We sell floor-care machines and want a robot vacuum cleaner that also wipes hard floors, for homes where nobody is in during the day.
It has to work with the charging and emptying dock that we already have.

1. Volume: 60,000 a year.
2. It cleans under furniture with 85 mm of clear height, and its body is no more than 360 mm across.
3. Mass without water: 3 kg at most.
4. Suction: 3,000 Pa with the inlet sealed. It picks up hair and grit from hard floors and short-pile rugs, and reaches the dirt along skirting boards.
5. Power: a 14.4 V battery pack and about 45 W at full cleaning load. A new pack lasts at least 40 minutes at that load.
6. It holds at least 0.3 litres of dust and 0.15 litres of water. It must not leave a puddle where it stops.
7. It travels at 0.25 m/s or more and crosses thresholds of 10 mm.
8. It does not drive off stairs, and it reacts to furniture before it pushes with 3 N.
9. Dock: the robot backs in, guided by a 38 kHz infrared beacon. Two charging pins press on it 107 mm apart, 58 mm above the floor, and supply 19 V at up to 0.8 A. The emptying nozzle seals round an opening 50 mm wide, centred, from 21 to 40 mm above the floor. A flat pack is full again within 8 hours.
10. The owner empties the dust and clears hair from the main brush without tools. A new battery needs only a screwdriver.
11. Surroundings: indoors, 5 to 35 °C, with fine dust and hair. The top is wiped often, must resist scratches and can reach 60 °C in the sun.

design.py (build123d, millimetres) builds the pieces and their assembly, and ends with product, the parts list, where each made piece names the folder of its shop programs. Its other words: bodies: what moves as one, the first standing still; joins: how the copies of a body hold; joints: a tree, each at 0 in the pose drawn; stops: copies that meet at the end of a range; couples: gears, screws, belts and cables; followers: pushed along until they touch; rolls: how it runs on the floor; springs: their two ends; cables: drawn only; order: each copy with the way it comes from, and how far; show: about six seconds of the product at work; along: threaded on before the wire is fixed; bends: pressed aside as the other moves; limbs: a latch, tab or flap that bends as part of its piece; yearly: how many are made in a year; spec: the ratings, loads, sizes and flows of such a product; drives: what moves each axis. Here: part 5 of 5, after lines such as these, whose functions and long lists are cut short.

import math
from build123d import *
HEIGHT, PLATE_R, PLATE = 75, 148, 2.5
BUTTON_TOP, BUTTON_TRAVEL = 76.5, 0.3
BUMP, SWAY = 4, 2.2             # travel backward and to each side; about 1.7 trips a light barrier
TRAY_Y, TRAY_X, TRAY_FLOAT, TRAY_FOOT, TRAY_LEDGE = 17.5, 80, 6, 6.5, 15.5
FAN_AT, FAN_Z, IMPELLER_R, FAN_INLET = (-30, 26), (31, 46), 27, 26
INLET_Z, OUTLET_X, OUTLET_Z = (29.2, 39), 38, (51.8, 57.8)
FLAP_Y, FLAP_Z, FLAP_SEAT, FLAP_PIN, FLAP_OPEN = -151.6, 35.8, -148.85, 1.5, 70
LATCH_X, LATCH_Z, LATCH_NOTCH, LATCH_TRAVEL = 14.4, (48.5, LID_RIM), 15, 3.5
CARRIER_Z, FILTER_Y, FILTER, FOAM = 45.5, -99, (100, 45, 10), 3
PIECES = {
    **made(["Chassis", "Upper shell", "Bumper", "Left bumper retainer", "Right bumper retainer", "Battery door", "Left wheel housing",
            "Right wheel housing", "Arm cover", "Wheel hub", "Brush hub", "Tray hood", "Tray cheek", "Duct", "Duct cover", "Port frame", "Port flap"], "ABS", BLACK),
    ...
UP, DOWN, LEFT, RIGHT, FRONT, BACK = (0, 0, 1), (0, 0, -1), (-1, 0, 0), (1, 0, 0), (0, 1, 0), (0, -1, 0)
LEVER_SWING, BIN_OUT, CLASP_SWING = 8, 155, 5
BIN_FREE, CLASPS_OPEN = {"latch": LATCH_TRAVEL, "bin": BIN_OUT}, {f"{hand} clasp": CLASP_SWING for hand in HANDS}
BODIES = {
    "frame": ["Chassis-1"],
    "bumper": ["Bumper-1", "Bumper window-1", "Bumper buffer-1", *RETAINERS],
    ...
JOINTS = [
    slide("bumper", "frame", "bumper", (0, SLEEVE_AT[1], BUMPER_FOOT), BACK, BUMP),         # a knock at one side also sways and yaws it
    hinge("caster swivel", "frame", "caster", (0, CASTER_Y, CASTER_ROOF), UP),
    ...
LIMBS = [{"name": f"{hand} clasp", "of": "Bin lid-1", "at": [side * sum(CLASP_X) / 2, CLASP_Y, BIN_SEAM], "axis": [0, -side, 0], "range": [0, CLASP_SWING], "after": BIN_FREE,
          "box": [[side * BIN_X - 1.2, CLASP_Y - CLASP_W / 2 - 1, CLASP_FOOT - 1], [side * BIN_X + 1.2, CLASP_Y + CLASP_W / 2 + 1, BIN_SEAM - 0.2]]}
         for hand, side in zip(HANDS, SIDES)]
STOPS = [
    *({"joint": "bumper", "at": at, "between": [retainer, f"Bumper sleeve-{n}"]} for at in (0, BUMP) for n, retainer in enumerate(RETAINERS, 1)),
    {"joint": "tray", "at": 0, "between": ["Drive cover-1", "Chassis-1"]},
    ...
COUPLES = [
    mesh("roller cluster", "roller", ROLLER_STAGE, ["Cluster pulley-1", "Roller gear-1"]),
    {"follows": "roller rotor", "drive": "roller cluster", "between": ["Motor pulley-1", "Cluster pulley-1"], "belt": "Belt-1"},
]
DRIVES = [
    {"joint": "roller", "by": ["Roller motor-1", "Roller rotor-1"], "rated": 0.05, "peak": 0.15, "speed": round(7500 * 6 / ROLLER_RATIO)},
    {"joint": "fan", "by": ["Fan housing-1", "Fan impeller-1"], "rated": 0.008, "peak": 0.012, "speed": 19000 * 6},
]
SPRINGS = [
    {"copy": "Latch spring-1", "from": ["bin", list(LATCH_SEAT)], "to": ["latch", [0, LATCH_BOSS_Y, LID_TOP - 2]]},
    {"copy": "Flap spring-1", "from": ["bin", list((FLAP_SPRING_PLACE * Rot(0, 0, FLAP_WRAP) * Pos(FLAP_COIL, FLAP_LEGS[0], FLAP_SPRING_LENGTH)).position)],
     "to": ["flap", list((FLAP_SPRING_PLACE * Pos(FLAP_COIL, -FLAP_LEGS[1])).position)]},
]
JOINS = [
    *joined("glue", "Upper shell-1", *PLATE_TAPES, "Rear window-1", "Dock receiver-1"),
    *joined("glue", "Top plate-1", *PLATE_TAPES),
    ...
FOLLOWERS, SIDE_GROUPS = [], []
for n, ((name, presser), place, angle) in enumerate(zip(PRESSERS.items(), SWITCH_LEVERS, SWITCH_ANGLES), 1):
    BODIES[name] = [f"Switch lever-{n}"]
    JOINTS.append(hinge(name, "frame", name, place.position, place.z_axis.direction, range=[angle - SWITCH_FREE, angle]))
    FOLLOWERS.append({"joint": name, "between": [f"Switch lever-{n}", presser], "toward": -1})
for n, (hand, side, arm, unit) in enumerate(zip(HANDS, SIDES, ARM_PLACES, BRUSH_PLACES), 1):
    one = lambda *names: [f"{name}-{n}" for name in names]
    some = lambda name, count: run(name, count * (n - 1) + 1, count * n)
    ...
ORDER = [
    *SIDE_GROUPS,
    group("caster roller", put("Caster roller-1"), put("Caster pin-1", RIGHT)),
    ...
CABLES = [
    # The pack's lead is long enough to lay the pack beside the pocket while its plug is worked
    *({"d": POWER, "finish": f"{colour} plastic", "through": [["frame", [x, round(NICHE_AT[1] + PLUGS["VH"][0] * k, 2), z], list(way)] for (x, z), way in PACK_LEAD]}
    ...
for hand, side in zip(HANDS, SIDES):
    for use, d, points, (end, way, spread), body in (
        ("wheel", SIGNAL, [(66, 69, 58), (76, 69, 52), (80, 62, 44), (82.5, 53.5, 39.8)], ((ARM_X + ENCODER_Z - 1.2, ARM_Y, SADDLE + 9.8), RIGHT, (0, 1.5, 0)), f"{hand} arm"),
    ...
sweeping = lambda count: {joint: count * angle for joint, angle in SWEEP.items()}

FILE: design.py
product = {
    "name": "Robot vacuum and mop",
    "yearly": 60000,
    "pieces": PIECES,
    "bodies": BODIES,
    "joins": JOINS,
    "joints": JOINTS,
    "stops": STOPS,
    "couples": COUPLES,
    "followers": FOLLOWERS,
    "drives": DRIVES,
    "springs": SPRINGS,
    "limbs": LIMBS,
    "bends": [["Inlet gasket-1", "Bin-1"], *([f"Charging finger-{n}", f"Charging contact-{n}"] for n in (1, 2))],
    "rolls": {"along": list(FRONT), "wheels": [["left wheel", "Tyre-1"], ["right wheel", "Tyre-2"], ["caster roller", "Caster roller-1"]]},
    "cables": CABLES,
    "order": ORDER,
    "show": [
        {"move": {"power button": BUTTON_TRAVEL}, "seconds": 0.3},
        {"move": {"power button": 0, "roll": 300, **sweeping(2)}, "seconds": 1.8, "steady": True},
        {"move": {"bumper": BUMP, "tray": TRAY_FLOAT / 2, **sweeping(2.5)}, "seconds": 0.5, "steady": True},
        {"move": {"bumper": 0, "tray": 0, "caster swivel": 180, "roll": 0, **sweeping(4)}, "seconds": 1.6, "steady": True},
        {"move": {"port flap": FLAP_OPEN}, "seconds": 0.4},
        {"move": {"port flap": 0, "latch": LATCH_TRAVEL}, "seconds": 0.3},
        {"move": {"bin": BIN_OUT}, "seconds": 0.7},
        {"move": CLASPS_OPEN, "seconds": 0.1},
        {"move": {"bin lid": 90}, "seconds": 0.6},
    ],
    "spec": {"size": [320, 320, HEIGHT], "grams": 2600, "volts": 14.4, "watts": 45,
             "flows": [{"of": "air", "bar": 0.03, "in": [0, FILTER_Y, sum(OUTLET_Z) / 2], "out": [FAN_AT[0] + 34, FAN_AT[1] + 26, sum(FAN_Z) / 2], "bore": 5}]},
}
